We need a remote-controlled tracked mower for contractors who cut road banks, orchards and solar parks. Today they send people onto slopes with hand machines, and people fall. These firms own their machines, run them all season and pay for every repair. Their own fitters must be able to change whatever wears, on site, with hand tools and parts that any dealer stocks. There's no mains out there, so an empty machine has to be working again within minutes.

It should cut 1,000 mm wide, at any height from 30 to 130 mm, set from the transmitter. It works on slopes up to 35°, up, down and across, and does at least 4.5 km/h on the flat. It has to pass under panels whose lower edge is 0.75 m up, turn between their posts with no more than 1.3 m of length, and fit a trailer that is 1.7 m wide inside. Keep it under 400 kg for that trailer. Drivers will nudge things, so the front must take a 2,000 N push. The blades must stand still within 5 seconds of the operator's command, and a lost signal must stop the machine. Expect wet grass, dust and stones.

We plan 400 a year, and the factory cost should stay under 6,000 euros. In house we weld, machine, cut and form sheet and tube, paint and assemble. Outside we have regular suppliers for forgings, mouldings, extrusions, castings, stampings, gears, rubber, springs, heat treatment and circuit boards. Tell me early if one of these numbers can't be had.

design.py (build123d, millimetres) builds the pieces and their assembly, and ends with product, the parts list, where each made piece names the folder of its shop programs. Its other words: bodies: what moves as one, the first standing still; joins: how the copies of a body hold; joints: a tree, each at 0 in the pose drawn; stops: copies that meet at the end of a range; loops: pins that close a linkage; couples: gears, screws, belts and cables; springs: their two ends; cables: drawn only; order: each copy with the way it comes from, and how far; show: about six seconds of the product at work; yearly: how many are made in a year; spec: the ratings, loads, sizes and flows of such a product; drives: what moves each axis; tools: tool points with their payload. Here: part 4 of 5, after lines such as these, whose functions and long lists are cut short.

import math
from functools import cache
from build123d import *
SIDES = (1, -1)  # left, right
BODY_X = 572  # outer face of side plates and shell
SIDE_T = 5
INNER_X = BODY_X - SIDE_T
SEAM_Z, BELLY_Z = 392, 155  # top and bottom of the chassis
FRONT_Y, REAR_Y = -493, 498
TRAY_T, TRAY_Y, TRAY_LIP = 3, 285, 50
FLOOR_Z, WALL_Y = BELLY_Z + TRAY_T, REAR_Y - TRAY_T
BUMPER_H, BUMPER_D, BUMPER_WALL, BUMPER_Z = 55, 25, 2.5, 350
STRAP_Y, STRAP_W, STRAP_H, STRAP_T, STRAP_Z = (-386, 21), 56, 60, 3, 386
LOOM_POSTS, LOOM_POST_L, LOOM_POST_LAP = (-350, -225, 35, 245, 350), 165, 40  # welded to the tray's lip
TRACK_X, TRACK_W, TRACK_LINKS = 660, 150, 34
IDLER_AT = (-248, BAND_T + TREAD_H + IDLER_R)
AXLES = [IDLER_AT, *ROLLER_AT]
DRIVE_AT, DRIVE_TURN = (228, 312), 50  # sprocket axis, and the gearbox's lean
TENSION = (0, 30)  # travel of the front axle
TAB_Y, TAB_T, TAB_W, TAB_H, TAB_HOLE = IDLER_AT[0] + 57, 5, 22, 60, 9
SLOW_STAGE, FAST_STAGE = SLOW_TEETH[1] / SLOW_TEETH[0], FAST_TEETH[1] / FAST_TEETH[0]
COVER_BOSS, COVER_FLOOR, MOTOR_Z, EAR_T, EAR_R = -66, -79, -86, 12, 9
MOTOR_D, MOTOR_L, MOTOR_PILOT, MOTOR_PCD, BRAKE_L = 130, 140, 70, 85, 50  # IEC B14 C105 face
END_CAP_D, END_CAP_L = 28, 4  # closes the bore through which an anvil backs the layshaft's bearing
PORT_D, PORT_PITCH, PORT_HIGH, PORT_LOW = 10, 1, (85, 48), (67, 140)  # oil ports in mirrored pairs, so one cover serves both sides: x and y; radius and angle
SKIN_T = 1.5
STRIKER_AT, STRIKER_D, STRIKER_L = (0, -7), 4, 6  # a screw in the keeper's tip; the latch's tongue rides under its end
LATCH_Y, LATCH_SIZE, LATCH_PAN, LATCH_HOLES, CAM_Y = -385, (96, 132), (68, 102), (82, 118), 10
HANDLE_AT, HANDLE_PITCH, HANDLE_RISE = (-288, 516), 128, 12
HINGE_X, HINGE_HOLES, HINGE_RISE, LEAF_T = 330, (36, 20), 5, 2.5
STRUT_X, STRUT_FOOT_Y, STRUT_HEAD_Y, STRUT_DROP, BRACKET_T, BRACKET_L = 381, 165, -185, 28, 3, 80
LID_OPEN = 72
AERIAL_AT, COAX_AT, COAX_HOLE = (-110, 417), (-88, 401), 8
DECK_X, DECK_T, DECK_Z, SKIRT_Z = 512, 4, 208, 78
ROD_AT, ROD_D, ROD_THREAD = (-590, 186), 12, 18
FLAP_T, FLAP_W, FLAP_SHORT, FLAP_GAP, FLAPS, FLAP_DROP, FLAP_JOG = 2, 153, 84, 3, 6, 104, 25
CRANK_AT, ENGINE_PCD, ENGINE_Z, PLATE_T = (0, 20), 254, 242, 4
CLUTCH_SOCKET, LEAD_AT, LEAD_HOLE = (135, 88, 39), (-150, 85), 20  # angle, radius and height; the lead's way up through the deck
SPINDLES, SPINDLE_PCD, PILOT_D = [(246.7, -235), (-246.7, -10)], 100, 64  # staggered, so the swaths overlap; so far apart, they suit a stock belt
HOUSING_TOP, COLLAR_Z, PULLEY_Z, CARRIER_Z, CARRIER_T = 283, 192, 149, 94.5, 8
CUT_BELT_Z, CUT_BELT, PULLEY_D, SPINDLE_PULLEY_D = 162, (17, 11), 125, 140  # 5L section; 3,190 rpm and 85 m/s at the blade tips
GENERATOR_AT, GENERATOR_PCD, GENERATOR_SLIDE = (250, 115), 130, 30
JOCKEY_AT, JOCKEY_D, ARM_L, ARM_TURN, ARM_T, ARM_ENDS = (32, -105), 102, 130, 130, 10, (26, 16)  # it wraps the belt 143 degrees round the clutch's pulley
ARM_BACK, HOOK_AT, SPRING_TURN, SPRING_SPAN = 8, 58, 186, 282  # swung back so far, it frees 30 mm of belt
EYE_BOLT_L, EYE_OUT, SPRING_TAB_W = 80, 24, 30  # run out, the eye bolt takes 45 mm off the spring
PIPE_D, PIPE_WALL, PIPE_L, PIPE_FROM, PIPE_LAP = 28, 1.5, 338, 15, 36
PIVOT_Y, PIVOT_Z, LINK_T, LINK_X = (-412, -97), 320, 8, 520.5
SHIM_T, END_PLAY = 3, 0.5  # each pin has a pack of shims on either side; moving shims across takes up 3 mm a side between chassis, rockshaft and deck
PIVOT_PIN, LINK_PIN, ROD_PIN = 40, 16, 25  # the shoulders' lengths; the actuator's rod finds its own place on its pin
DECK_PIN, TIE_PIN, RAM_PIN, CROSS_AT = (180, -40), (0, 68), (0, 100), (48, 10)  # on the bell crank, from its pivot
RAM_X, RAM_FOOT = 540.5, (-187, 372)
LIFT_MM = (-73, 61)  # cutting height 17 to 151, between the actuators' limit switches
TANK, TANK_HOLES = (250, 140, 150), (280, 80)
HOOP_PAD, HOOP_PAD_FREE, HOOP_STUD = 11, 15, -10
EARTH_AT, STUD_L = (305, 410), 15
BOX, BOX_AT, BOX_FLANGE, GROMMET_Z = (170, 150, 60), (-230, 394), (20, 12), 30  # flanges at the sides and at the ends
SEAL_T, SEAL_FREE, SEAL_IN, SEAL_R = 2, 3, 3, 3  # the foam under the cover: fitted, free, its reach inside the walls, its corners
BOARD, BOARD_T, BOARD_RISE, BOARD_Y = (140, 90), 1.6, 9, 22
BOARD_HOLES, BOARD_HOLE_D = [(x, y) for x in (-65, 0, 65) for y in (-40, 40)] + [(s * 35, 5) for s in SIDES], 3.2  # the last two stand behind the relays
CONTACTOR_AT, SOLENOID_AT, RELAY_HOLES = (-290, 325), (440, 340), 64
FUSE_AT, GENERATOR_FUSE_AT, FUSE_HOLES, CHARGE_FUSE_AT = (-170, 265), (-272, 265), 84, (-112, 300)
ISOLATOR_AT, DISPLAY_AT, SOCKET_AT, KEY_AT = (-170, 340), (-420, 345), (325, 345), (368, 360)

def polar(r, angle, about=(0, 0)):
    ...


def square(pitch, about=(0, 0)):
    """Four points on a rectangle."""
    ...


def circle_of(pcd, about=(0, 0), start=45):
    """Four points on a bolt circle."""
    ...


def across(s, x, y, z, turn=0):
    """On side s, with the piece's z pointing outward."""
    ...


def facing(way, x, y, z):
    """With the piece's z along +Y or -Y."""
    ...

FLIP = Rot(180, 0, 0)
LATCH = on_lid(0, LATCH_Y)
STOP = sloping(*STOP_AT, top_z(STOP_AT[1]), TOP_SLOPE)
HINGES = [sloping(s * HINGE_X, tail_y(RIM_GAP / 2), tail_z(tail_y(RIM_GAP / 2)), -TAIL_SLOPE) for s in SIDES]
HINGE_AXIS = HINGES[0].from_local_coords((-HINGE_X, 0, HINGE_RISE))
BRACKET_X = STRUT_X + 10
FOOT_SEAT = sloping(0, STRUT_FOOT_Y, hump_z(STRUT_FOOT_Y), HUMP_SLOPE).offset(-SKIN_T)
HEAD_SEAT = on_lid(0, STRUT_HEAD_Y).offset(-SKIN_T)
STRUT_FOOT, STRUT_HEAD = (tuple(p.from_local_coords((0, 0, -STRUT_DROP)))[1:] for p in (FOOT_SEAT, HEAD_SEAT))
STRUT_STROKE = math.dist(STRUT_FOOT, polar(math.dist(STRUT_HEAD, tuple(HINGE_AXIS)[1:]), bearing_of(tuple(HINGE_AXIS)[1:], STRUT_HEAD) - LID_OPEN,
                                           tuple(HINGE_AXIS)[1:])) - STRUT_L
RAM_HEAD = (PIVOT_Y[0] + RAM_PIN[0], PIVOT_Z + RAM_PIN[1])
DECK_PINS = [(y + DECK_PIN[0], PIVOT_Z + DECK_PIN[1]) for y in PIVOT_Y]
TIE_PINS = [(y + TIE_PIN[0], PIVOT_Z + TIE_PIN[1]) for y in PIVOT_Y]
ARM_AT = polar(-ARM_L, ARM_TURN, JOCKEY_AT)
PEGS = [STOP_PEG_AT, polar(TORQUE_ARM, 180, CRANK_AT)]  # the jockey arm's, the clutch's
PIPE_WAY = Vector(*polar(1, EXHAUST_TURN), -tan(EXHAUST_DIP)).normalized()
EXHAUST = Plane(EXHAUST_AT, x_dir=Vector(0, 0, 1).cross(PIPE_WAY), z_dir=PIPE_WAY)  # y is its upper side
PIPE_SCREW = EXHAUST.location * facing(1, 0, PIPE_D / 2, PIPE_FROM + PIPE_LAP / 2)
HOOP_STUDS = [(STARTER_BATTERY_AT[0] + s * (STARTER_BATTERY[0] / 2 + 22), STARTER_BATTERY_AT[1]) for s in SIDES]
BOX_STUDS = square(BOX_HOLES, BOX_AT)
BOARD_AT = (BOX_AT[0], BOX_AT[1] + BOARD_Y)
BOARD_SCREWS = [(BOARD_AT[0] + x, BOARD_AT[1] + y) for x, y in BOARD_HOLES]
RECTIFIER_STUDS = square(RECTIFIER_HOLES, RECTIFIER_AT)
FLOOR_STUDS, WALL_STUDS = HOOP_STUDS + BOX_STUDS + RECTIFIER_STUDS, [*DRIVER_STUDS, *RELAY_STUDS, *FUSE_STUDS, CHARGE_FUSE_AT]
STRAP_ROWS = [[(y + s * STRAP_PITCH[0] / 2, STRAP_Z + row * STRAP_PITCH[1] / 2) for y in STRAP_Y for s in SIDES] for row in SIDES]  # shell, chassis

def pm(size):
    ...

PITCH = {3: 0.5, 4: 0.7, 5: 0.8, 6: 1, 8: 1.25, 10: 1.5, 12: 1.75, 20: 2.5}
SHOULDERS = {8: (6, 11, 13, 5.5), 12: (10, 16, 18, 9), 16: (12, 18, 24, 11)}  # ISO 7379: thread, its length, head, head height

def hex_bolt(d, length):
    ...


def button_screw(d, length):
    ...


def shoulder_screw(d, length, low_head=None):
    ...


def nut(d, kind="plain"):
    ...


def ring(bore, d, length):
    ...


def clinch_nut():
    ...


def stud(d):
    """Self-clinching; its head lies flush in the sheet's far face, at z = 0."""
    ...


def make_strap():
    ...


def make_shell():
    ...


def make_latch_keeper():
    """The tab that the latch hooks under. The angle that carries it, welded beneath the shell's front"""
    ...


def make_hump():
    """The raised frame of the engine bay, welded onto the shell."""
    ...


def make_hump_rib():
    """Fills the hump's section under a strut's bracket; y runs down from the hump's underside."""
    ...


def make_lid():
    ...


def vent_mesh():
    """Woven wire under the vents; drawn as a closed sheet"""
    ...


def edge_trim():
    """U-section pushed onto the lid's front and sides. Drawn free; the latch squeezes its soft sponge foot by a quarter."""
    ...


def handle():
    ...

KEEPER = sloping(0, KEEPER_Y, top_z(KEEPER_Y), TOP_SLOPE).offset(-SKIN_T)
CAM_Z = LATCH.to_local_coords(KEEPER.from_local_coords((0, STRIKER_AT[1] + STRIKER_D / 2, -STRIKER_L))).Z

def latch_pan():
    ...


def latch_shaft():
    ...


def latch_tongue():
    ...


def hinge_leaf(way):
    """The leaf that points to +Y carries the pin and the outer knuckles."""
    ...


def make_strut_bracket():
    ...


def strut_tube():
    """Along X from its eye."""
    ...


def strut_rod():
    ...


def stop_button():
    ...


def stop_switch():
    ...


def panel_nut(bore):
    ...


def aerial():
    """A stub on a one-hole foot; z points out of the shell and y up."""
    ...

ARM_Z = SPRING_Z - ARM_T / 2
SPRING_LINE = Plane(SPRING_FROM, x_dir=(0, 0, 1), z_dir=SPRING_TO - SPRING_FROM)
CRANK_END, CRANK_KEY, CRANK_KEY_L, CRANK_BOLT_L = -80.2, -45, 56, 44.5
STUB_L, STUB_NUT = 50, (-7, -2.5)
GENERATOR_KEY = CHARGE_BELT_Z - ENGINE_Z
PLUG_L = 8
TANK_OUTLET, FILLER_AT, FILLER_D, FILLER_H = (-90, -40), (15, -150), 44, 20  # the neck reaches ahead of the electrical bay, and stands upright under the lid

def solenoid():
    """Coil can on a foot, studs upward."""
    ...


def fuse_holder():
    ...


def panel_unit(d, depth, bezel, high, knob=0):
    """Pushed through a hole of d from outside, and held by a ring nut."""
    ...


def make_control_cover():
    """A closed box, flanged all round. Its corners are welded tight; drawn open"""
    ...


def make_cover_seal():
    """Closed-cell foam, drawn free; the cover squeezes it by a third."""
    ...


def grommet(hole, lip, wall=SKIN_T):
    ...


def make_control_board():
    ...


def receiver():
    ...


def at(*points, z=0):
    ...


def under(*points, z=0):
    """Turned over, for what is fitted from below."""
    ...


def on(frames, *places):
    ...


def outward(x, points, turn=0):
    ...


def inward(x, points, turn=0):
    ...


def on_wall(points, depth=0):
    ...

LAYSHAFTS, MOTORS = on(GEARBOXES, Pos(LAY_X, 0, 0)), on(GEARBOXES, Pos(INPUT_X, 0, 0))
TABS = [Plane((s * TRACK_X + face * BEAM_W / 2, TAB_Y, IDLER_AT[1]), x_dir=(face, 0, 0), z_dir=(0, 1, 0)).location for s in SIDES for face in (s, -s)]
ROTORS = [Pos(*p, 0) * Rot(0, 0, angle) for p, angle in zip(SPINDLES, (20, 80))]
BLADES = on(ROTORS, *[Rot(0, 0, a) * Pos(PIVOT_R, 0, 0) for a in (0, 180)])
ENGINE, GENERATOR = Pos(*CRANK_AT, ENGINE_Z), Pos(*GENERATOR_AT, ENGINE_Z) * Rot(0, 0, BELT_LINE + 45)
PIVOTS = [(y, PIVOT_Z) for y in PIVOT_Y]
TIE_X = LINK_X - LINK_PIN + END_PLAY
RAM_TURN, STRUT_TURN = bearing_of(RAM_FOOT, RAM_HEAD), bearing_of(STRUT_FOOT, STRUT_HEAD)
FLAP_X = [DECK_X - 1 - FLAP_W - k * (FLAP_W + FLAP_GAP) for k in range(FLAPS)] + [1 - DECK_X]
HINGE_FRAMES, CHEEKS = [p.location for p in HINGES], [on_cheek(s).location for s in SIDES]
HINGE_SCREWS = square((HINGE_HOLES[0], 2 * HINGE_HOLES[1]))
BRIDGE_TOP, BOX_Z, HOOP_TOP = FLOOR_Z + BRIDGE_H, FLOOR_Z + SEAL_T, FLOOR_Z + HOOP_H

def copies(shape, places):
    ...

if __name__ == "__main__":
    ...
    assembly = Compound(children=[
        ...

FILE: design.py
        on_wall([SOLENOID_AT])[0] * solenoid(),  # Starter solenoid-1
        on_wall([FUSE_AT])[0] * fuse_holder(),  # Main fuse-1
        on_wall([GENERATOR_FUSE_AT])[0] * fuse_holder(),  # Generator fuse-1
        *copies(stud(5), at(*FLOOR_STUDS, z=BELLY_Z)),  # Floor stud
        *copies(nut(5, "lock"), at(*HOOP_STUDS, z=FLOOR_Z + SKIN_T) + at(*BOX_STUDS, z=BOX_Z + SKIN_T) + at(*RECTIFIER_STUDS, z=FLOOR_Z + 3)),  # Floor nut
        *copies(stud(5), on_wall(WALL_STUDS, -TRAY_T)),  # Wall stud
        *copies(nut(5, "lock"), on_wall(WALL_STUDS[:-1], 3) + on_wall([CHARGE_FUSE_AT], 2)),  # Wall nut
        facing(1, ISOLATOR_AT[0], REAR_Y, ISOLATOR_AT[1]) * panel_unit(52, 45, 69, 10, 54),  # Isolator-1
        facing(1, KEY_AT[0], REAR_Y, KEY_AT[1]) * panel_unit(22, 30, 30, 8, 20),  # Key switch-1
        facing(1, SOCKET_AT[0], REAR_Y, SOCKET_AT[1]) * panel_unit(22, 30, 32, 6),  # Charging socket-1
        facing(1, DISPLAY_AT[0], REAR_Y, DISPLAY_AT[1]) * panel_unit(52, 35, 60, 4),  # Battery gauge-1
        *copies(panel_nut(22), on_wall([KEY_AT, SOCKET_AT]) + [STOP.offset(-SKIN_T).location * FLIP]),  # Panel nut
        *copies(panel_nut(52), on_wall([DISPLAY_AT, ISOLATOR_AT])),  # Large panel nut
        *copies(ring(3, 4.2, TRAY_T + BOARD_RISE), at(*BOARD_SCREWS, z=BELLY_Z)),  # Board standoff
        Pos(*BOARD_AT, FLOOR_Z + BOARD_RISE) * make_control_board(),  # Control board-1
        *copies(button_screw(3, 6), at(*BOARD_SCREWS, z=FLOOR_Z + BOARD_RISE + BOARD_T)),  # Board screw
        Pos(BOX_AT[0], BOX_AT[1] - 54, FLOOR_Z) * receiver(),  # Receiver-1
        Pos(*BOX_AT, BOX_Z) * make_control_cover(),  # Control cover-1
        Pos(*BOX_AT, BOX_Z - SEAL_FREE) * make_cover_seal(),  # Cover seal-1
        *copies(grommet(30, 3), [facing(1, BOX_AT[0] + x, BOX_AT[1] - BOX[1] / 2, BOX_Z + GROMMET_Z) for x in pm(80)]),  # Grommet

        make_shell(),  # Shell-1
        make_hump(),  # Hump-1
        *copies(make_hump_rib(), [FOOT_SEAT.location * Rot(0, 0, 90 - 90 * s) * Rot(-90, 0, 0) for s in SIDES]),  # Hump rib
        KEEPER.location * make_latch_keeper(),  # Latch keeper-1
        KEEPER.location * Pos(*STRIKER_AT, 0) * button_screw(STRIKER_D, STRIKER_L),  # Striker screw-1
        *copies(make_strut_bracket(), [seat.location * Pos(s * x, 0, 0) * Rot(0, 0, 90 - 90 * s * way) for seat, x, way in ((FOOT_SEAT, BRACKET_X, 1), (HEAD_SEAT, BRACKET_X + BRACKET_T, -1)) for s in SIDES]),  # Strut bracket
        *copies(clinch_nut(), inward(BODY_X - SKIN_T, STRAP_ROWS[0]) + inward(INNER_X, STRAP_ROWS[1])),  # Clinch nut
        *copies(make_strap(), outward(BODY_X, [(y, STRAP_Z) for y in STRAP_Y])),  # Strap
        *copies(hex_bolt(6, 12), outward(BODY_X + STRAP_T, STRAP_ROWS[0] + STRAP_ROWS[1])),  # Strap screw
        STOP.location * stop_switch(),  # Stop switch-1
        STOP.location * stop_button(),  # Stop button-1
        across(1, BODY_X, *AERIAL_AT) * aerial(),  # Aerial-1
        across(1, BODY_X - SKIN_T, *AERIAL_AT) * FLIP * nut(8, "thin"),  # Aerial nut-1
        across(1, BODY_X - SKIN_T, *COAX_AT) * grommet(COAX_HOLE, 2),  # Aerial grommet-1
        make_lid(),  # Lid-1
        vent_mesh(),  # Vent mesh-1
        edge_trim(),  # Edge trim-1
        *copies(handle(), CHEEKS),  # Handle
        *copies(hex_bolt(6, 20), on(CHEEKS, *at(*[(x, 0) for x in pm(HANDLE_PITCH)], z=8))),  # Handle screw
        *copies(nut(6, "lock"), on(CHEEKS, *under(*[(x, 0) for x in pm(HANDLE_PITCH)], z=-SKIN_T))),  # Handle nut
        LATCH.location * latch_pan(),  # Latch pan-1
        LATCH.location * Pos(0, CAM_Y, 0) * latch_shaft(),  # Latch shaft-1
        LATCH.location * Pos(0, CAM_Y, 0) * latch_tongue(),  # Latch tongue-1
        LATCH.location * Pos(0, CAM_Y, CAM_Z - 4) * FLIP * button_screw(5, 12),  # Tongue screw-1
        *copies(button_screw(4, 10), on([LATCH.location], *at(*square(LATCH_HOLES), z=2))),  # Latch screw
        *copies(nut(4, "lock"), on([LATCH.location], *under(*square(LATCH_HOLES), z=-SKIN_T))),  # Latch nut
        *copies(hinge_leaf(1), HINGE_FRAMES),  # Fixed leaf
        *copies(hinge_leaf(-1), HINGE_FRAMES),  # Lid leaf
        *copies(button_screw(5, 12), on(HINGE_FRAMES, *at(*HINGE_SCREWS, z=LEAF_T))),  # Hinge screw
        *copies(nut(5, "lock"), on(HINGE_FRAMES, *under(*HINGE_SCREWS, z=-SKIN_T))),  # Hinge nut
        *copies(strut_tube(), outward(STRUT_X, [STRUT_FOOT], STRUT_TURN)),  # Strut tube
        *copies(strut_rod(), outward(STRUT_X, [STRUT_HEAD], STRUT_TURN)),  # Strut rod
        *copies(shoulder_screw(8, 20), inward(BRACKET_X - 20, [STRUT_FOOT, STRUT_HEAD])),  # Strut screw
        *copies(nut(6, "lock"), outward(BRACKET_X + BRACKET_T, [STRUT_FOOT, STRUT_HEAD])),  # Strut nut
    ])


# ================================================================ the product
RED, BLACK, YELLOW = "#c8231c paint", "#1b1b1c paint", "#c9ae52 zinc steel"
MILD, SHEET, GEAR_STEEL, SHAFT_STEEL = "mild steel S235", "steel DC01", "case-hardening steel 16MnCr5", "alloy steel 42CrMo4"


def made(material, finish, names):
    """names: piece -> number of copies"""
    return {name: (count, {"folder": name.lower().replace(" ", "_"), "material": material, "finish": finish}) for name, count in names.items()}


def bought(what, names, finish=None, material=None, grams=None, threads=None, **more):
    facts = {k: v for k, v in {"finish": finish, "material": material, "grams": grams, "threads": threads, **more}.items() if v}
    return {name: (count, {"bought": what, **facts}) for name, count in names.items()}


def thread(male, d, z0, z1, points=((0, 0),), pitch=None):
    return [{"male": male, "d": d, "pitch": pitch or PITCH[d], "from": [*p, z0], "to": [*p, z1]} for p in points]


def shoulder(d, length, names, kind="ISO 7379"):
    size, run = SHOULDERS[d][:2]
    return bought(f"{kind} shoulder screw {d} x {length} M{size}", names, "blackened steel", "steel", threads=thread(True, size, -length - run, -length))


def studs(d, sheet, names):
    """The thread is given from where it leaves the sheet."""
    return bought(f"self-clinching flush stud FH-M{d}-{STUD_L}", names, "zinc steel", "steel", threads=thread(True, d, sheet, STUD_L))


def rings(name, count):
    return {f"{name} outer ring": count, f"{name} inner ring": count}


def sealed(number, name, count, grams):
    return {ring: bought(f"ball bearing {number}-2RS", {ring: count}, "steel", "steel", round(grams * part))[ring]
            for ring, part in zip(rings(name, count), (2 / 3, 1 / 3))}


ENGINE_UNIT = "petrol engine 452 cc 12 kW, vertical shaft, with electric start, regulated 12 V 10 A charging coil, pulse fuel pump, throttle servo and spark-arresting silencer"
MOTOR_UNIT = "brushless motor 48 V 1500 W 3000 rpm, with an oil-tight shaft, a 12 mm pinion socket, Hall sensors and 12 N m spring-applied brake"
CLUTCH_UNIT = f"electromagnetic PTO clutch-brake 12 V 48 W, 80 N m, with 10 N m spring-applied brake, 1 inch bore and {PULLEY_D} mm pulley for a 5L belt"
GENERATOR_UNIT = "permanent-magnet generator 48 V 2500 W"
ACTUATOR_UNIT = "linear actuator 12 V 60 W 1500 N, 75 mm stroke, 186 mm closed, 12 mm eyes, self-locking lead screw and limit switches"
STOP_UNIT, LATCH_UNIT, STRUT_UNIT = "emergency stop switch 22 mm, 10 A, twist to reset", "flush latch with folding handle and quarter-turn cam", "gas spring 8/18, 220 mm stroke, 543 mm open, 150 N"
TANK_UNIT, JOCKEY_UNIT, HINGE_UNIT = "steel fuel tank 5 L with offset neck, spill cup, sealed cap with a two-way valve (+7 and -1 kPa), weighted pick-up hose and filter", f"flat idler pulley {JOCKEY_D} mm with ball bearing", "butt hinge 60 x 60"

PIECES = {
    **made(MILD, RED, {"Side plate": 2, "Rear tray": 1, "Cross tube": 1, "Bumper post": 2, "Pivot boss": 4, "Actuator post": 2, "Gusset": 6, "Track beam": 2,
                       "Tension tab": 4, "Strap": 4, "Sill": 2, "Doubler": 2, "Hump rib": 2,
                       "Battery rail": 6, "Loom post": len(LOOM_POSTS), "Battery bridge": 1, "Strut bracket": 4, "Latch keeper": 1}),
    **made(SHEET, RED, {"Shell": 1, "Hump": 1, "Lid": 1}),
    **made(MILD, BLACK, {"Deck top": 1, "Deck side": 1, "Right deck side": 1, "Engine plate": 1, "Bell crank": 4, "Cross rod": 1, "Jockey arm": 1, "Jockey boss": 1,
                         "Stop peg": len(PEGS), "Spring tab": 1}),
    **made(MILD, "blackened steel", {"Pusher": 4}),
    **made("stainless steel 304", "#333333 paint", {"Tailpipe": 1}),  # silicone paint for 600 C, as on the silencer
    **made(SHEET, BLACK, {"Flap": FLAPS, "Short flap": 1, "Belt guard": 1, "Battery hoop": 1, "Control cover": 1}),
    **made(MILD, "zinc steel", {"Flap rod": 1, "Tie rod": 2, "Bearing cup": 12, "Wheel spacer": 6, "Axle spacer": 12, "Spindle spacer": 2}),
    **made("structural steel S355", BLACK, {"Bumper": 1, "Blade carrier": 2}),
    **made("structural steel S355", "zinc steel", {"Crush tube": 4}),
    **made("steel C45", BLACK, {"Sprocket": 2}),
    **made("steel C45", "zinc steel", {"Sprocket hub": 2, "Blade hub": 2, "Crank pulley": 1, "Spindle pulley": 2, "Generator pulley": 1, "End washer": 6}),
    **made("PA6", "#232323 plastic", {"Idler": 2, "Roller": 4}),
    **made("aluminium A356", "aluminium", {"Gear case": 2, "Gear cover": 2}),
    **made("cast iron", BLACK, {"Spindle housing": 2}),
    **made(GEAR_STEEL, "steel", {"Output gear": 2, "Lay gear": 2, "Layshaft": 2, "Motor pinion": 2}),
    **made(SHAFT_STEEL, "blackened steel", {"Output shaft": 2, "Spindle": 2, "Blade bush": 4}),
    **bought("disc-mower knife 112 x 48 x 4, hole 21, 88 mm from hole to tip", {"Blade": 4}, "steel", "steel"),
    **made("spring steel", "zinc steel", {"Jockey spring": 1}),
    **made("card", "card", {"Gasket": 2}),
    **made("foam", "black foam", {"Battery pad": 1, "Cover seal": 1}),
    **made("rubber EPDM", "black rubber", {"Rear guard": 1}),
    **made("FR4", "green plastic", {"Control board": 1}),

    **bought(f"rubber track {TRACK_W} x 60 x {TRACK_LINKS}", {"Track": 2}, "#262624 rubber", "rubber", 8500),
    **bought("V-belt 5L700, 17 x 1778 mm, aramid cord", {"Cutter belt": 1}, "black rubber", "rubber", 320),
    **bought("V-belt 4L350, 13 x 889 mm, aramid cord", {"Generator belt": 1}, "black rubber", "rubber", 100),
    **bought(ENGINE_UNIT, {"Engine block": 1}, "aluminium", "aluminium", 16500, thread(False, 10, 0, 26, circle_of(ENGINE_PCD))),
    **bought(ENGINE_UNIT, {"Crankshaft": 1}, "steel", "steel", 10000, thread(False, 11.11, CRANK_END, CRANK_END + 32, pitch=1.27)),
    **bought(ENGINE_UNIT, {"Engine cowl": 1}, "#4a4c4c plastic", "PA6", 1200),
    **bought(ENGINE_UNIT, {"Fan ring": 1}, "#c8231c plastic", "PA6", 100),
    **bought(ENGINE_UNIT, {"Fan screen": 1}, "black plastic", "PA6", 150),
    **bought(ENGINE_UNIT, {"Air cleaner": 1}, "#4a4c4c plastic", "PA6", 600),
    **bought(ENGINE_UNIT, {"Silencer": 1}, "#333333 paint", "steel", 2000,
             [{"male": False, "d": 5, "pitch": PITCH[5], **{end: list((ENGINE.inverse() * PIPE_SCREW * Pos(0, 0, z)).position) for end, z in (("from", -PIPE_WALL), ("to", STUB_NUT[0]))}}]),
    **bought(ENGINE_UNIT, {"Oil cap": 1}, "#d8b020 plastic", "PA6", 30),
    **bought(CLUTCH_UNIT, {"Clutch field": 1}, "zinc steel", "steel", 1300),
    **bought(CLUTCH_UNIT, {"Clutch rotor": 1}, "steel", "steel", 1100),
    **bought(CLUTCH_UNIT, {"Clutch pulley": 1}, "zinc steel", "steel", 1100),
    **bought(GENERATOR_UNIT, {"Generator stator": 1}, "aluminium", "aluminium", 4200, thread(False, 8, 0, 18, circle_of(GENERATOR_PCD))),
    **bought(GENERATOR_UNIT, {"Generator rotor": 1}, "steel", "steel", 2300, thread(False, 10, GENERATOR_KEY - 10, GENERATOR_KEY + 10)),
    **bought(MOTOR_UNIT, {"Motor stator": 2}, BLACK, "aluminium", 4300, thread(False, 6, MOTOR_Z, MOTOR_Z - 14, circle_of(MOTOR_PCD))),
    **bought(MOTOR_UNIT, {"Motor rotor": 2}, "steel", "steel", 2000),
    **bought(MOTOR_UNIT, {"Motor brake": 2}, "#5d6678 paint", "steel", 1400),
    **bought(ACTUATOR_UNIT, {"Actuator body": 2}, "aluminium", "aluminium", 950),
    **bought(ACTUATOR_UNIT, {"Actuator rod": 2}, "stainless steel", "stainless steel", 200),
    **bought(JOCKEY_UNIT, {"Jockey wheel": 1}, "zinc steel", "steel", 340),
    **bought(JOCKEY_UNIT, {"Jockey hub": 1}, "zinc steel", "steel", 90),
    **bought(TANK_UNIT, {"Fuel tank": 1}, RED, "steel", 1900, thread(True, FILLER_D, TANK[2] + 4, TANK[2] + FILLER_H, [FILLER_AT], 4)),
    **bought(TANK_UNIT, {"Fuel cap": 1}, "black plastic", "PA6", 40, thread(False, FILLER_D, 0, -14, pitch=4)),
    **bought("sealed lead-acid battery 12 V 20 Ah", {"Battery": 4}, "#2a2a2a plastic", "ABS", 6000),
    **bought("AGM starter battery YTX9, 12 V 8 Ah, 135 A", {"Starter battery": 1}, "#2a2a2a plastic", "ABS", 2800),
    **bought("brushless motor driver 48 V, 40 A rated, 80 A peak, with enable input, brake output and fused auxiliary output", {"Motor driver": 2}, "aluminium",
             "aluminium", 800),
    **bought("three-phase rectifier and charge regulator 48 V 50 A, 55 V at most, that holds the battery's charge to 6 A by a current sensor", {"Rectifier": 1}, "aluminium", "aluminium", 450),
    **bought("contactor 48 V 200 A, 12 V coil", {"Contactor": 1}, YELLOW, "steel", 380),
    **bought("starter solenoid 12 V 150 A", {"Starter solenoid": 1}, YELLOW, "steel", 300),
    **bought("fuse 125 A 58 V in a covered holder with current sensor", {"Main fuse": 1}, "black plastic", "PA6", 100),
    **bought("fuse 63 A 58 V in a covered holder", {"Generator fuse": 1}, "black plastic", "PA6", 90),
    **bought("blade fuse 20 A 32 V in a capped holder", {"Supply fuse": 1}, "black plastic", "PA6", 15),
    **bought("blade fuse 10 A 58 V in a capped holder", {"Charge fuse": 1}, "black plastic", "PA6", 15),
    **bought("battery isolator switch 48 V 200 A, 52 mm", {"Isolator": 1}, "#c8231c plastic", "PA6", 200, thread(True, 52, -20, 0, pitch=1.5)),
    **bought("key switch 12 V 20 A, 22 mm", {"Key switch": 1}, "chrome", "PA6", 30, thread(True, 22, -20, 0, pitch=1)),
    **bought("charging socket 48 V 5 A with cap", {"Charging socket": 1}, "black plastic", "PA6", 30, thread(True, 22, -20, 0, pitch=1)),
    **bought("battery gauge 48 V, 52 mm", {"Battery gauge": 1}, "black plastic", "ABS", 70, thread(True, 52, -20, 0, pitch=1.5)),
    **bought(STOP_UNIT, {"Stop switch": 1}, "chrome", "PA6", 40, thread(True, 22, -14, 0, pitch=1)),
    **bought(STOP_UNIT, {"Stop button": 1}, "#e0241c plastic", "PA6", 15),
    **bought("ring nut M22 x 1", {"Panel nut": 3}, "black plastic", "PA6", 3, thread(False, 22, 0, 5, pitch=1)),
    **bought("ring nut M52 x 1.5", {"Large panel nut": 2}, "black plastic", "PA6", 6, thread(False, 52, 0, 5, pitch=1.5)),
    **bought("radio receiver 2.4 GHz 5 V, with gyro, and a switch output that drops on the transmitter's stop or loss of signal", {"Receiver": 1}, "black plastic", "ABS", 15),
    **bought("stub aerial 2.4 GHz", {"Aerial": 1}, "black plastic", "ABS", 20, thread(True, 8, -10, 0)),
    **bought("grommet for a 30 mm hole", {"Grommet": 2}, "black rubber", "rubber", 5),
    **bought(f"grommet for an {COAX_HOLE} mm hole", {"Aerial grommet": 1}, "black rubber", "rubber", 1),
    **bought(f"grommet for a {LEAD_HOLE} mm hole in {DECK_T} mm plate", {"Deck grommet": 1}, "black rubber", "rubber", 3),
    **bought("rubber-lined cable clip 10 mm", {"Cable clip": 8}, "zinc steel", "steel", 5),
    **bought(f"self-adhesive foam strip 25 x {HOOP_PAD_FREE}", {"Hoop pad": 1}, "black foam", "foam", 7),
    **bought("woven steel mesh", {"Vent mesh": 1}, "#3c3c3a paint", "steel", 500),
    **bought("edge trim, EPDM sponge bulb on a U section with steel clip core", {"Edge trim": 1}, "#2c2a2a rubber", "foam", 250),
    **bought(f"bridge handle, {HANDLE_PITCH} mm centres", {"Handle": 2}, "black plastic", "PA6-GF30", 60),
    **bought(f"tube plug {BUMPER_H} x {BUMPER_D}", {"Bumper cap": 2}, "black plastic", "HDPE", 8),
    **bought(LATCH_UNIT, {"Latch pan": 1}, BLACK, "steel", 300),
    **bought(LATCH_UNIT, {"Latch shaft": 1}, "zinc steel", "steel", 25, thread(False, 5, CAM_Z - 3.5, CAM_Z + 10)),
    **bought("cam tongue 58 mm with lead-in ramp, for a 7 mm square", {"Latch tongue": 1}, "zinc steel", "steel", 35),
    **bought(HINGE_UNIT, {"Fixed leaf": 2, "Lid leaf": 2}, BLACK, "steel", 45),
    **bought(STRUT_UNIT, {"Strut tube": 2}, BLACK, "steel", 220),
    **bought(STRUT_UNIT, {"Strut rod": 2}, "chrome", "steel", 130),
    **bought("radial shaft seal 30 x 52 x 7, NBR, with dust lip", {"Shaft seal": 2}, "black rubber", "rubber", 15),
    **bought(f"sealing end cap VK {END_CAP_D} x {END_CAP_L}, NBR on a steel cup", {"End cap": 2}, "black rubber", "rubber", 5),
    **bought("DIN 910 screw plug M10 x 1 with sealing ring", {"Oil plug": 6}, "zinc steel", "steel", threads=thread(True, PORT_D, -PLUG_L, 0, pitch=PORT_PITCH)),
    **bought("breather plug M10 x 1 with sealing ring", {"Breather": 2}, "brass", "brass", threads=thread(True, PORT_D, -PLUG_L, 0, pitch=PORT_PITCH)),
    **bought(f"DIN 988 shim rings 16 x 22, pack {SHIM_T} mm thick", {"Pivot shim": 8}, "steel", "steel"),
    **bought(f"DIN 988 shim rings 12 x 18, pack {SHIM_T} mm thick", {"Link shim": 8}, "steel", "steel"),
    **bought(f"DIN 988 shim rings 12 x 18, pack {2 * SHIM_T} mm thick", {"Tie shim": 4}, "steel", "steel"),
    **bought("flanged bronze bush 16 x 20 x 12", {"Pivot bush": 10}, "bronze", "bronze"),
    **bought("flanged bronze bush 12 x 14 x 9", {"Link bush": 8}, "bronze", "bronze"),
    **bought("BEARING 6202", rings("Lay bearing", 4)),
    **sealed(6204, "Wheel bearing", 12, 106), **sealed(6204, "Tail bearing", 2, 106), **sealed(6205, "Spindle bearing", 4, 128), **sealed(6206, "Main bearing", 2, 200),
    **bought("DIN 6885 key 8 x 7 x 36", {"Output gear key": 2}, "steel", "steel"),
    **bought("DIN 6885 key 8 x 7 x 32", {"Spindle key": 4}, "steel", "steel"),
    **bought("DIN 6885 key 8 x 7 x 45", {"Hub key": 2}, "steel", "steel"),
    **bought("DIN 6885 key 6 x 6 x 14", {"Lay gear key": 2}, "steel", "steel"),
    **bought("DIN 6885 key 6 x 6 x 16", {"Generator key": 1}, "steel", "steel"),
    **bought(f"parallel key 1/4 inch x {CRANK_KEY_L}", {"Crank key": 1}, "steel", "steel"),
    **shoulder(16, PIVOT_PIN, {"Pivot screw": 4}), **shoulder(16, 45, {"Jockey screw": 1}), **shoulder(12, LINK_PIN, {"Link screw": 8}),
    **shoulder(12, 20, {"Actuator screw": 2}), **shoulder(12, ROD_PIN, {"Rod screw": 2}, "low-head"), **shoulder(8, 20, {"Strut screw": 4}),
    **studs(6, TRAY_T, {"Bridge stud": 4, "Tank stud": 4, "Earth stud": 1}), **studs(6, DECK_T, {"Guard stud": 6}),
    **studs(5, TRAY_T, {"Floor stud": 10, "Wall stud": 17}), **studs(5, SIDE_T, {"Clip stud": 6}), **studs(5, SKIN_T, {"Hoop stud": 1}),
    **bought("ISO 4014 hexagon bolt M20 x 160", {"Axle bolt": 4}, YELLOW, "steel", threads=thread(True, 20, -160, -160 + 46)),
    **bought("ISO 4014 hexagon bolt M20 x 180", {"Idler bolt": 2}, YELLOW, "steel", threads=thread(True, 20, -180, -180 + 52)),
    **bought("DIN 444 eye bolt LB M8 x 80", {"Eye bolt": 1}, YELLOW, "steel", threads=thread(True, 8, 12, EYE_BOLT_L)),
    **bought("hexagon bolt 7/16-20 x 1 3/4", {"Crank bolt": 1}, YELLOW, "steel", threads=thread(True, 11.11, -CRANK_BOLT_L, 0, pitch=1.27)),
    **{name: entry for size, names in {
        "ISO4017 M12x35": {"Carrier bolt": 2, "Blade bolt": 4},
        "ISO4017 M10x45": {"Jockey bolt": 1},
        "ISO4017 M10x50": {"Bumper bolt": 4},
        "ISO4017 M10x30": {"Housing bolt": 8, "Gearbox bolt": 8},
        "ISO4017 M10x25": {"Hub bolt": 2, "Sprocket bolt": 8, "Spindle bolt": 2, "Engine bolt": 4},
        "ISO4017 M10x20": {"Carrier screw": 4, "Pulley bolt": 1},
        "ISO4017 M8x60": {"Tension screw": 4},
        "ISO4017 M8x20": {"Rod bolt": 2, "Generator bolt": 4},
        "ISO4017 M6x20": {"Handle screw": 4, "Rear guard bolt": 5},
        "ISO4017 M6x12": {"Strap screw": 16},
        "ISO4017 M5x16": {"Clip screw": 2},
        "ISO4017 M5x10": {"Tailpipe screw": 1},
        "ISO4762 M6x25": {"Case screw": 16},
        "ISO4762 M6x16": {"Motor screw": 8},
        "ISO7380 M5x12": {"Hinge screw": 8, "Tongue screw": 1},
        "ISO7380 M4x10": {"Latch screw": 4},
        "ISO7380 M4x6": {"Striker screw": 1},
        "ISO7380 M3x6": {"Board screw": len(BOARD_HOLES)},
        "ISO7040 M20": {"Axle nut": 6},
        "ISO7040 M12": {"Blade nut": 4, "Jockey nut": 1},
        "ISO7040 M10": {"Housing nut": 8, "Link nut": 4},
        "ISO7040 M6": {"Handle nut": 4, "Strut nut": 4, "Bridge nut": 4, "Tank nut": 4, "Guard nut": 6, "Earth nut": 1, "Rear guard nut": 5},
        "ISO7040 M5": {"Hinge nut": 8, "Floor nut": 10, "Wall nut": 17, "Clip nut": 8, "Fuse nut": 1},
        "ISO10511 M4": {"Latch nut": 4},
        "ISO4035 M12": {"Pivot nut": 4},
        "ISO4035 M10": {"Crank nut": 6},
        "ISO4035 M8": {"Aerial nut": 1},
        "ISO4032 M8": {"Tension nut": 8, "Eye nut": 2},
        "ISO7089 M20": {"Axle washer": 4},
        "ISO7089 M12": {"Carrier washer": 2},
        "ISO7089 M10": {"Bumper washer": 4},
        "ISO7089 M8": {"Rod washer": 2, "Generator washer": 4},
        "CLINCH M6": {"Clinch nut": 16},
        "STANDOFF M3x12": {"Board standoff": len(BOARD_HOLES)},
    }.items() for name, entry in bought(size, names, YELLOW).items()},
    **bought("DIN 25201 wedge-locking washer pair M10", {"Engine lock washer": 4}, "zinc steel", "steel"),
    **bought("ISO 7093 large washer M6", {"Rear guard washer": 5}, YELLOW, "steel"),
    **bought("ISO2338 6x20", {"Case dowel": 4}), **bought("ISO 8752 spring pin 4 x 20", {"Pinion pin": 2}, "blackened steel", "spring steel"),
}


def c(name, *numbers):
    """Those copies of a piece, or all of them."""
    return [f"{name}-{n}" for n in numbers or range(1, PIECES[name][0] + 1)]


def every(*names):
    return [copy for name in names for copy in c(name)]


def share(k, parts, *names):
    """The k-th of so many equal shares of each piece's copies."""
    return [copy for name in names for copy in c(name)[k * PIECES[name][0] // parts:(k + 1) * PIECES[name][0] // parts]]


def put(names, way=None, travel=60):
    step = {"put": [names] if isinstance(names, str) else names}
    return step | {"from": [round(v, 5) for v in way], "travel": travel} if way else step


def group(name, steps, way, travel):
    return [{"group": name, "steps": steps}, put("@" + name, way, travel)]


def wound(names):
    return {"put": names, "in_place": "wound"}


def hinge(name, base, body, point, axis, **more):
    return {"name": name, "type": "hinge", "on": base, "moves": body, "at": list(point), "axis": list(axis), **more}


def lift_angle(mm):
    arm = math.hypot(*DECK_PIN)
    return math.degrees(math.asin((DECK_PIN[1] + mm) / arm) - math.asin(DECK_PIN[1] / arm))


X, UP, DOWN, AHEAD, BEHIND = (1, 0, 0), (0, 0, 1), (0, 0, -1), (0, -1, 0), (0, 1, 0)
NAMED = list(enumerate(zip(SIDES, ("left", "right"))))
LATCH_WAY, TAIL_WAY, STOP_WAY = LATCH.z_dir, HINGES[0].z_dir, STOP.z_dir
ENGINE_PARTS = every("Engine block", "Engine cowl", "Fan ring", "Fan screen", "Air cleaner", "Silencer", "Oil cap")
LID_SCREWS, HUMP_SCREWS = (2, 4, 6, 8), (1, 3, 5, 7)

bodies = {
    "frame": c("Rear tray"),
    "rockshaft": c("Cross rod") + [f"{name}-{n}" for name in ("Bell crank", "Pivot screw", "Pivot nut", "Link bush")
                                   for n in (1, 3)] + c("Link screw", 5, 7) + c("Crank nut", 1, 3, 5, 6) + c("Rod screw") + c("Pivot shim", 1, 3, 5, 7) + c("Tie shim", 1, 3),
    "deck": every("Deck top", "Deck side", "Right deck side", "Engine plate", "Flap rod", "Rod bolt", "Rod washer", "Belt guard", "Guard stud", "Guard nut", "Spindle housing",
                  "Housing bolt", "Housing nut", "Spindle bearing outer ring", "Engine bolt", "Engine lock washer", "Tailpipe", "Tailpipe screw", "Rear guard", "Rear guard washer", "Rear guard bolt", "Rear guard nut",
                  "Generator stator", "Generator washer", "Generator bolt", "Cutter belt", "Generator belt", "Jockey spring", "Stop peg", "Spring tab", "Eye bolt",
                  "Eye nut", "Jockey screw", "Jockey nut", "Link nut", "Link shim", "Clutch field", "Deck grommet") + ENGINE_PARTS + c("Link screw", 1, 2, 3, 4),
    "crankshaft": every("Crankshaft", "Crank key", "Crank pulley", "Clutch rotor", "Crank bolt") + c("End washer", 5),
    "clutch pulley": c("Clutch pulley"),
    "generator": every("Generator rotor", "Generator key", "Generator pulley", "Pulley bolt") + c("End washer", 6),
    "jockey arm": every("Jockey arm", "Jockey hub", "Jockey bolt", "Jockey boss") + c("Pivot bush", 9, 10),
    "jockey": c("Jockey wheel"),
    "lid": every("Lid", "Vent mesh", "Edge trim", "Handle", "Handle screw", "Handle nut", "Latch pan", "Latch screw", "Latch nut", "Lid leaf")
    + c("Hinge screw", *LID_SCREWS) + c("Hinge nut", *LID_SCREWS) + c("Strut bracket", 3, 4) + c("Strut screw", 2, 4) + c("Strut nut", 2, 4),
    "latch": every("Latch shaft", "Latch tongue", "Tongue screw"),
}
joints = [
    hinge("lift", "frame", "rockshaft", (0, *PIVOTS[0]), X, range=[round(lift_angle(mm), 1) for mm in LIFT_MM], holds_by=["Actuator body-1", "Actuator rod-1"]),
    hinge("deck level", "rockshaft", "deck", (0, *DECK_PINS[0]), X),
    hinge("engine", "deck", "crankshaft", (*CRANK_AT, ENGINE_Z), DOWN),
    hinge("clutch", "crankshaft", "clutch pulley", (*CRANK_AT, CUT_BELT_Z), DOWN, holds_by=["Clutch rotor-1", "Clutch pulley-1"]),  # held while its coil has current; else it runs free, and the brake stops the pulley
    hinge("generator", "deck", "generator", (*GENERATOR_AT, ENGINE_Z), DOWN),
    hinge("jockey arm", "deck", "jockey arm", (*ARM_AT, ARM_Z), UP, range=[-ARM_BACK, 0]),  # it swings on as the belt stretches; the belt is drawn at one length
    hinge("jockey", "jockey arm", "jockey", (*JOCKEY_AT, CUT_BELT_Z), DOWN),
    hinge("lid", "frame", "lid", HINGE_AXIS, (-1, 0, 0), range=[0, LID_OPEN], after={"latch": 90}, holds_by=["Strut tube-1", "Strut rod-1"]),
    hinge("latch", "lid", "latch", LATCH.from_local_coords((0, CAM_Y, 0)), LATCH_WAY, range=[0, 90], holds_by=["Latch pan-1", "Latch shaft-1"]),
]
couples = [
    {"follows": "generator", "drive": "engine", "between": ["Generator pulley-1", "Crank pulley-1"], "belt": "Generator belt-1"},
    {"follows": "jockey", "drive": "engine", "between": ["Jockey wheel-1", "Clutch pulley-1"], "belt": "Cutter belt-1", "crossed": True},
]
loops, drives = [], [{"joint": "engine", "by": ["Engine block-1", "Crankshaft-1"], "rated": 32, "peak": 33, "speed": 3600 * 6}]
# Screws in tapped holes go in with thread locker, which also seals those that reach into a gearbox; the motor's face gets liquid gasket.
# Each gearbox is filled through its breather's port to the level plug: 0.6 L of SAE 80W-90, into which both wheels dip.
# Axle nuts take 100 N m and bumper bolts 30 N m, which their spacers bear; the crank bolt takes 70 N m.
joins = [[copy, base, how] for parts, base, how in (
    (every("Battery rail", "Loom post"), "Rear tray-1", "weld"),  # the rails only on the side away from the batteries
    (every("Deck side", "Right deck side", "Stop peg", "Spring tab", "Engine plate"), "Deck top-1", "weld"),
    (every("Hump", "Hump rib", "Latch keeper"), "Shell-1", "weld"),
    (c("Hump rib"), "Hump-1", "weld"),
    (c("Sill"), "Rear tray-1", "weld"),
    (c("Jockey boss"), "Jockey arm-1", "weld"),
    (every("Floor stud", "Wall stud", "Bridge stud", "Earth stud", "Board standoff"), "Rear tray-1", "press"),
    (c("Guard stud"), "Deck top-1", "press"),
    (c("Tank stud"), "Battery bridge-1", "press"),
    (c("Hoop stud"), "Battery hoop-1", "press"),
    (share(0, 2, "Clinch nut"), "Shell-1", "press"),
    *[(share(k, 2, "Clip stud") + share(k + 2, 4, "Clinch nut"), f"Side plate-{k + 1}", "press") for k in (0, 1)],
    (c("Pivot bush", 9, 10), "Jockey boss-1", "press"),
    (c("Bumper cap"), "Bumper-1", "press"),
    (c("Vent mesh"), "Lid-1", "glue"),  # a bead of polyurethane round its edge
    (c("Battery pad"), "Battery bridge-1", "glue"),
    (c("Hoop pad"), "Battery hoop-1", "glue"),
    (c("Cover seal"), "Control cover-1", "glue"),
    (c("Receiver"), "Rear tray-1", "glue"),  # foam tape
    (c("Edge trim"), "Lid-1", "clamp"),
    (c("Aerial grommet"), "Shell-1", "snap"),
    (c("Deck grommet"), "Deck top-1", "snap"),
    (c("Grommet"), "Control cover-1", "snap"),
) for copy in parts]

for k, copy in enumerate(every("Flap", "Short flap")):
    bodies[f"flap {k + 1}"] = [copy]
    joints.append(hinge(f"flap {k + 1}", "deck", f"flap {k + 1}", (FLAP_X[k] + FLAP_SHORT / 2, *ROD_AT), X, slack=True))

for k, (s, side) in NAMED:
    n, mine, x = k + 1, lambda *names: share(k, 2, *names), s * TRACK_X
    one = lambda name: f"{name}-{n}"
    bodies |= {
        f"{side} sprocket": mine("Output shaft", "Output gear", "Output gear key", "Main bearing inner ring", "Tail bearing inner ring", "Sprocket hub", "Hub key",
                                 "Hub bolt", "Sprocket", "Sprocket bolt") + c("End washer", n),
        f"{side} layshaft": mine("Layshaft", "Lay gear", "Lay gear key", "Lay bearing inner ring"),
        f"{side} rotor": mine("Motor rotor", "Motor pinion", "Pinion pin"),
        f"{side} front axle": mine("Idler bolt", "Pusher") + share(3 * k, 6, "Axle nut", "Axle spacer", "Wheel spacer", "Wheel bearing inner ring"),
        f"{side} rear crank": [f"{name}-{2 * n}" for name in ("Bell crank", "Pivot screw", "Pivot nut", "Link bush", "Crank nut", "Pivot shim", "Tie shim")]
        + c("Link screw", 4 + 2 * n) + c("Pivot shim", 4 + 2 * n),
        f"{side} tie rod": mine("Tie rod") + c("Link bush", 3 + 2 * n, 4 + 2 * n),
        f"{side} actuator body": mine("Actuator body"), f"{side} actuator rod": mine("Actuator rod"),
        f"{side} strut tube": mine("Strut tube"), f"{side} strut rod": mine("Strut rod"),
        f"{side} spindle": mine("Spindle", "Spindle bearing inner ring", "Spindle spacer", "Spindle bolt", "Spindle key", "Spindle pulley", "Blade hub",
                                "Blade carrier", "Carrier screw", "Carrier washer", "Carrier bolt",
                                "Blade bush", "Blade bolt", "Blade nut") + c("End washer", 2 + n),
    }
    joints += [
        hinge(f"{side} track", "frame", f"{side} sprocket", (x, *DRIVE_AT), X),
        hinge(f"{side} layshaft", "frame", f"{side} layshaft", LAYSHAFTS[k].position, X),
        hinge(f"{side} rotor", "frame", f"{side} rotor", MOTORS[k].position, X),
        {"name": f"{side} tensioner", "type": "slide", "on": "frame", "moves": f"{side} front axle", "at": [x, *IDLER_AT], "axis": BEHIND, "range": list(TENSION),
         # slot and screws go 10 further ahead for a stretched track; the track is drawn at one length
         "after": {f"tension screw {2 * k + i}": 360 * TENSION[1] / PITCH[8] for i in (1, 2)}, "holds_by": [f"Pusher-{2 * k + 1}", one("Track beam")]},
        hinge(f"{side} rear crank", "frame", f"{side} rear crank", (s * LINK_X, *PIVOTS[1]), X),
        hinge(f"{side} tie rod", "rockshaft", f"{side} tie rod", (s * TIE_X, *TIE_PINS[0]), X),
        hinge(f"{side} actuator foot", "frame", f"{side} actuator body", (s * RAM_X, *RAM_FOOT), X),
        {"name": f"{side} actuator", "type": "slide", "on": f"{side} actuator body", "moves": f"{side} actuator rod", "at": [s * RAM_X, *RAM_HEAD],
         "axis": [0, *polar(1, RAM_TURN)]},
        hinge(f"{side} strut foot", "frame", f"{side} strut tube", (s * STRUT_X, *STRUT_FOOT), X),
        {"name": f"{side} strut", "type": "slide", "on": f"{side} strut tube", "moves": f"{side} strut rod", "at": [s * STRUT_X, *STRUT_HEAD],
         "axis": [0, *polar(1, STRUT_TURN)], "range": [0, STRUT_STROKE]},
        hinge(f"{side} spindle", "deck", f"{side} spindle", (*SPINDLES[k], DECK_Z), DOWN),
    ]
    loops += [{"between": [f"{side} {body}", other], "at": [s * across_x, *point], "axis": X} for body, other, across_x, point in (
        ("rear crank", "deck", LINK_X, DECK_PINS[1]), ("tie rod", f"{side} rear crank", TIE_X, TIE_PINS[1]), ("actuator rod", "rockshaft", RAM_X, RAM_HEAD),
        ("strut rod", "lid", STRUT_X, STRUT_HEAD))]
    couples += [
        {"follows": f"{side} layshaft", "drive": f"{side} track", "ratio": -SLOW_STAGE, "between": [one("Layshaft"), one("Output gear")]},
        {"follows": f"{side} rotor", "drive": f"{side} layshaft", "ratio": -FAST_STAGE, "between": [one("Motor pinion"), one("Lay gear")]},
        {"follows": f"{side} spindle", "drive": "engine", "between": [one("Spindle pulley"), "Clutch pulley-1"], "belt": "Cutter belt-1"},
    ]
    drives += [
        {"joint": f"{side} track", "by": [one("Motor stator"), one("Motor rotor")], "rated": 113, "peak": 227, "speed": 719, "brake": True},
        {"joint": f"{side} actuator", "by": [one("Actuator body"), one("Actuator rod")], "rated": 1500, "peak": 1500, "speed": 6, "brake": True},
    ]
    for i, (wheel, name) in enumerate(zip([one("Idler"), *mine("Roller")], ("idler", "middle roller", "rear roller"))):
        cups, outer = (share(3 * k + i, 6, piece) for piece in ("Bearing cup", "Wheel bearing outer ring"))
        bodies[f"{side} {name}"] = [wheel, *cups, *outer]
        joints.append(hinge(f"{side} {name}", "frame" if i else f"{side} front axle", f"{side} {name}", (x, *AXLES[i]), X))
        couples.append({"follows": f"{side} {name}", "drive": f"{side} track", "between": [wheel, one("Sprocket")], "belt": one("Track")})
        joins += [[cup, wheel, "press"] for cup in cups] + [[copy, cup, "press"] for copy, cup in zip(outer, cups)]
    for i in (2 * k, 2 * k + 1):
        bodies[f"tension screw {i + 1}"], bodies[f"blade {i + 1}"] = c("Tension screw", i + 1), c("Blade", i + 1)
        joints += [
            {"name": f"tension screw {i + 1}", "type": "screw", "on": "frame", "moves": f"tension screw {i + 1}",
             "at": list((TABS[i] * Pos(TAB_HOLE, 0, 0)).position), "axis": BEHIND, "pitch": PITCH[8],
             "range": [0, 360 * TENSION[1] / PITCH[8]]},
            hinge(f"blade {i + 1}", f"{side} spindle", f"blade {i + 1}", (BLADES[i] * Pos(0, 0, CARRIER_Z)).position, UP, slack=True),
        ]
        joins += [[f"Pivot boss-{i + 1}", one("Side plate"), "weld"], [f"Tension tab-{i + 1}", one("Track beam"), "weld"],
                  *[[f"Pivot bush-{i + j}", f"Pivot boss-{i + 1}", "press"] for j in (1, 5)],
                  [f"Link bush-{i + 1}", f"Bell crank-{i + 1}", "press"], [f"Link bush-{i + 5}", one("Tie rod"), "press"],
                  [f"Lay bearing inner ring-{i + 1}", one("Layshaft"), "press"], [f"Spindle bearing outer ring-{i + 1}", one("Spindle housing"), "press"],
                  [f"Case dowel-{i + 1}", one("Gear case"), "press"]]
    joins += [[copy, one("Side plate"), "weld"] for copy in every("Rear tray", "Cross tube") + mine("Bumper post", "Actuator post", "Gusset", "Sill", "Doubler")]  # MIG throughout
    joins += [[copy, one("Doubler"), "weld"] for copy in mine("Gusset")[1:]]
    joins += [[copy, one("Track beam"), "weld"] for copy in mine("Gusset")]
    joins += [[one("Hump rib"), one("Strut bracket"), "weld"], [f"Bell crank-{2 * k + 1}", "Cross rod-1", "weld"], [one("Strut bracket"), "Hump-1", "weld"],
              [f"Strut bracket-{n + 2}", "Lid-1", "weld"]]
    joins += [[one(a), one(b), "press"] for a, b in (("Output gear", "Output shaft"), ("Main bearing inner ring", "Output shaft"),
            ("Tail bearing inner ring", "Output shaft"), ("Lay gear", "Layshaft"),
                                                    ("Main bearing outer ring", "Gear case"), ("Shaft seal", "Gear case"), ("End cap", "Gear case"),
                                                    ("Pinion pin", "Motor rotor"))]
    joins.append([f"Lay bearing outer ring-{2 * k + 1}", one("Gear case"), "press"])


def chassis_steps():
    steps = [put("Side plate-1"), put(every("Rear tray", "Cross tube"), (-1, 0, 0)), put("Side plate-2", (-1, 0, 0)), put(c("Battery rail"), UP, 250),
             put(c("Loom post"), AHEAD),
             put(every("Floor stud", "Bridge stud", "Earth stud", "Board standoff"), DOWN), put(c("Wall stud"), BEHIND)]
    for k, (s, _) in NAMED:
        out, inside = (s, 0, 0), (-s, 0, 0)
        steps += [put(share(k, 2, "Clip stud"), out), put(share(k + 2, 4, "Clinch nut"), inside)]
        steps += [put(share(k, 2, "Bumper post", "Pivot boss", "Actuator post", "Sill"), inside, 30), put(share(k, 2, "Doubler"), out), put(share(k, 2, "Gusset"), out),
                  *group(f"beam {k + 1}", [put(share(k, 2, "Track beam")), put(c("Tension tab", 2 * k + 1), out), put(c("Tension tab", 2 * k + 2), inside)], DOWN, 60)]
    return steps


def gearbox_steps(k, out, inside):
    mine = lambda *names: share(k, 2, *names)
    bearing = lambda name, n: [f"{name} {ring} ring-{n}" for ring in ("outer", "inner")]
    shaft = [put(mine("Output shaft")), put(mine("Output gear key"), (0, *polar(1, DRIVE_TURN)), 20), put(mine("Output gear"), inside),
             put(bearing("Tail bearing", k + 1), inside)]
    lay = [put(mine("Layshaft")), put(mine("Lay gear key"), (0, *polar(1, DRIVE_TURN)), 20), put(mine("Lay gear"), inside),
           put(bearing("Lay bearing", 2 * k + 2), inside)]
    motor = [put(mine("Motor stator", "Motor rotor", "Motor brake")), put(mine("Motor pinion"), out), put(mine("Pinion pin"), (0, *polar(1, DRIVE_TURN)), 30),
             put(mine("Gear cover"), out), put(mine("Motor screw"), out)]
    return [put(mine("Gear case")), put(mine("Case dowel"), inside), put(bearing("Lay bearing", 2 * k + 1), inside), put(bearing("Main bearing", k + 1), inside, 100),
            *group(f"output {k + 1}", shaft, inside, 150),  # a sleeve through the seal's bore backs the main bearing's inner ring
            *group(f"lay {k + 1}", lay, inside, 60),  # a sleeve through the end cap's bore backs the lay bearing's inner ring
            put(mine("Gasket"), inside),
            *group(f"motor {k + 1}", motor, inside, 60), put(mine("Case screw"), out), put(mine("Shaft seal"), out, 80), put(mine("End cap"), out, 20),
            put(mine("Oil plug", "Breather"), inside)]  # the oil goes in before the breather


def running_gear_steps():
    steps = []
    for k, (s, _) in NAMED:
        out, inside, mine = (s, 0, 0), (-s, 0, 0), lambda *names: share(k, 2, *names)
        for i, wheel in enumerate(mine("Idler", "Roller")):
            n = 3 * k + i
            bearing = lambda j: [f"Wheel bearing {ring} ring-{2 * n + j}" for ring in ("outer", "inner")]
            steps += group(f"wheel {n + 1}", [put(wheel), put(c("Bearing cup", 2 * n + 1), out), put(c("Bearing cup", 2 * n + 2), inside),
                                              put(bearing(1), out), put(c("Wheel spacer", n + 1), inside, 90), put(bearing(2), inside)], DOWN, 170)
        steps += [put(mine("Axle spacer"), DOWN), put(mine("Pusher"), DOWN), put(mine("Axle bolt", "Idler bolt"), inside, 190), put(mine("Axle washer"), out),
                  put(mine("Axle nut"), out),
                  put(mine("Tension nut"), DOWN), put(mine("Tension screw"), BEHIND, 62),
                  put(c("Pivot bush", 2 * k + 1, 2 * k + 2), inside, 20), put(c("Pivot bush", 2 * k + 5, 2 * k + 6), out, 20),
                  *group(f"gearbox {k + 1}", gearbox_steps(k, out, inside), inside, 100), put(mine("Gearbox bolt"), out),
                  put(mine("Hub key"), (0, *polar(1, DRIVE_TURN)), 20), put(mine("Sprocket hub"), out, 70), put(c("End washer", k + 1), out), put(mine("Hub bolt"), out),
                  put(mine("Sprocket"), out), put(mine("Sprocket bolt"), out)]
    return steps


def deck_steps():
    steps = [put("Deck top-1"), put("Deck side-1", X), put("Right deck side-1", (-1, 0, 0)), put(every("Stop peg", "Spring tab"), DOWN), put("Engine plate-1", UP),
             put(c("Guard stud"), UP), put("Deck grommet-1", UP)]
    for k in (0, 1):
        mine = lambda *names: share(k, 2, *names)
        bearing = lambda j: [f"Spindle bearing {ring} ring-{2 * k + j}" for ring in ("outer", "inner")]
        steps += group(f"spindle {k + 1}", [put(mine("Spindle housing")), put(bearing(1), DOWN), put(mine("Spindle spacer"), UP, 80), put(bearing(2), UP),
                                            put(mine("Spindle"), DOWN, 100), put(c("End washer", k + 3), UP),
                                            put(mine("Spindle bolt"), UP), put(mine("Spindle key"), ROTORS[k].x_axis.direction, 20)], UP, 120)
    arm = [put("Jockey arm-1"), put("Jockey boss-1", DOWN), put("Pivot bush-9", UP), put("Pivot bush-10", DOWN), put(every("Jockey wheel", "Jockey hub"), DOWN),
           put("Jockey bolt-1", DOWN)]
    steps += [put(c("Housing bolt"), UP), put(c("Housing nut"), DOWN), put(c("Spindle pulley"), DOWN, 100),
              put(ENGINE_PARTS + c("Crankshaft"), UP, 100), put(c("Engine lock washer"), DOWN), put(c("Engine bolt"), DOWN), put("Tailpipe-1", PIPE_WAY, 360),
              put("Tailpipe screw-1", EXHAUST.y_dir, 20), put("Crank key-1", X, 20), put("Crank pulley-1", DOWN, 90),
              *group("generator", [put(every("Generator stator", "Generator rotor")), put("Generator key-1", GENERATOR.x_axis.direction, 20)], UP, 60),
              put(c("Generator washer"), DOWN), put(c("Generator bolt"), DOWN),
              put("Generator pulley-1", DOWN), put("End washer-6", DOWN), put("Pulley bolt-1", DOWN), wound(c("Generator belt")),
              put(every("Clutch field", "Clutch rotor", "Clutch pulley"), DOWN, 80), put("End washer-5", DOWN), put("Crank bolt-1", DOWN),
              *group("jockey", arm, DOWN, 60), put("Jockey screw-1", DOWN, 70), put("Jockey nut-1", UP, 20),
              *group("eye bolt", [put("Eye bolt-1"), put("Eye nut-1", SPRING_LINE.z_dir, 70)], -SPRING_LINE.z_dir, 70), put("Eye nut-2", SPRING_LINE.z_dir, 55),
              wound(c("Cutter belt")), put("Jockey spring-1", DOWN), put("Belt guard-1", DOWN, 120), put(c("Guard nut"), DOWN),
              put("Rear guard-1", BEHIND), put(c("Rear guard washer"), BEHIND), put(c("Rear guard bolt"), BEHIND), put(c("Rear guard nut"), AHEAD, 20),
              put(c("Blade hub"), DOWN)]
    for k in (0, 1):
        mine = lambda *names: share(k, 2, *names)
        steps += group(f"cutter {k + 1}", [put(mine("Blade carrier")), put(mine("Blade"), DOWN), put(mine("Blade bush"), DOWN), put(mine("Blade bolt"), DOWN),
                                           put(mine("Blade nut"), UP)], DOWN, 60)
    return steps + [put(c("Carrier screw"), DOWN), put(c("Carrier washer"), DOWN), put(c("Carrier bolt"), DOWN),
                    *group("flaps", [put("Flap rod-1"), *[put(copy, (-1, 0, 0), 2 * DECK_X) for copy in every("Flap", "Short flap")]], DOWN, 130),
                    put("Rod washer-1", X), put("Rod bolt-1", X), put("Rod washer-2", (-1, 0, 0)), put("Rod bolt-2", (-1, 0, 0))]


def lift_steps():
    rockshaft = [put("Cross rod-1"), put("Bell crank-1", X), put("Bell crank-3", (-1, 0, 0)), put("Link bush-1", (-1, 0, 0)), put("Link bush-3", X)]
    steps = group("rockshaft", rockshaft, UP, 160)
    for k, (s, _) in NAMED:
        out, inside, mine = (s, 0, 0), (-s, 0, 0), lambda *names: share(k, 2, *names)
        steps += [*group(f"rear crank {k + 1}", [put(c("Bell crank", 2 * k + 2)), put(c("Link bush", 2 * k + 2), inside)], inside, 30),
                  put(share(k, 4, "Pivot shim"), DOWN, 40), put(share(k + 2, 4, "Pivot shim"), out, 20), put(mine("Pivot screw"), out, 70), put(mine("Pivot nut"), inside),
                  put(mine("Actuator body", "Actuator rod"), UP, 100), put(mine("Actuator screw"), inside), put(mine("Rod screw"), out),
                  put(c("Crank nut", k + 5), inside),
                  *group(f"tie rod {k + 1}", [put(mine("Tie rod")), put(c("Link bush", 2 * k + 5, 2 * k + 6), out)], inside, 30),
                  put(mine("Tie shim"), AHEAD, 40), put(c("Link screw", 2 * k + 5, 2 * k + 6), inside),
                  {"put": c("Crank nut", 2 * k + 1, 2 * k + 2), "path": [[s * 12, 0, 0], [0, -35, 0], [0, 0, 100]]}]
    steps += group("deck", deck_steps(), DOWN, 450)
    for k, (s, _) in NAMED:
        steps += [put(share(k, 4, "Link shim"), UP, 40), put(share(k + 2, 4, "Link shim"), (s, 0, 0)), put(c("Link screw", 2 * k + 1, 2 * k + 2), (s, 0, 0), 80),
                  put(c("Link nut", 2 * k + 1, 2 * k + 2), (-s, 0, 0)), wound(share(k, 2, "Track"))]
    return steps


def electrics_steps():
    cover = [put("Control cover-1"), put(c("Grommet"), AHEAD), put("Cover seal-1", DOWN)]
    hoop = [put("Battery hoop-1"), put("Hoop stud-1", DOWN), put("Hoop pad-1", DOWN), put("Supply fuse-1", UP), put("Fuse nut-1", UP)]
    bridge = [put("Battery bridge-1"), put(c("Tank stud"), DOWN), put("Battery pad-1", DOWN)]
    clips = [put(share(k, 2, name), (way * s, 0, 0)) for k, (s, _) in NAMED for name, way in (("Clip screw", 1), ("Cable clip", -1), ("Clip nut", -1))]
    return [put(every("Rectifier", "Receiver", "Starter battery", "Earth nut"), UP, 250), put("Control board-1", UP, 250), put(c("Board screw"), UP),
            *group("control cover", cover, UP, 250), *group("hoop", hoop, UP, 250),
            put(c("Floor nut"), UP, 250), {"put": every("Motor driver", "Contactor", "Starter solenoid", "Main fuse", "Generator fuse", "Charge fuse"),
                                           "path": [[0, -14, 0], [0, 0, 220]]},
            {"put": c("Wall nut"), "path": [[0, -60, 0], [0, 0, 220]]},
            put(every("Isolator", "Key switch", "Charging socket", "Battery gauge"), BEHIND), put(c("Panel nut", 1, 2) + c("Large panel nut"), AHEAD, 50),
            *[put(copy, UP, 250) for copy in c("Battery")], *group("bridge", bridge, UP, 250), put(c("Bridge nut"), UP, 250), *clips]
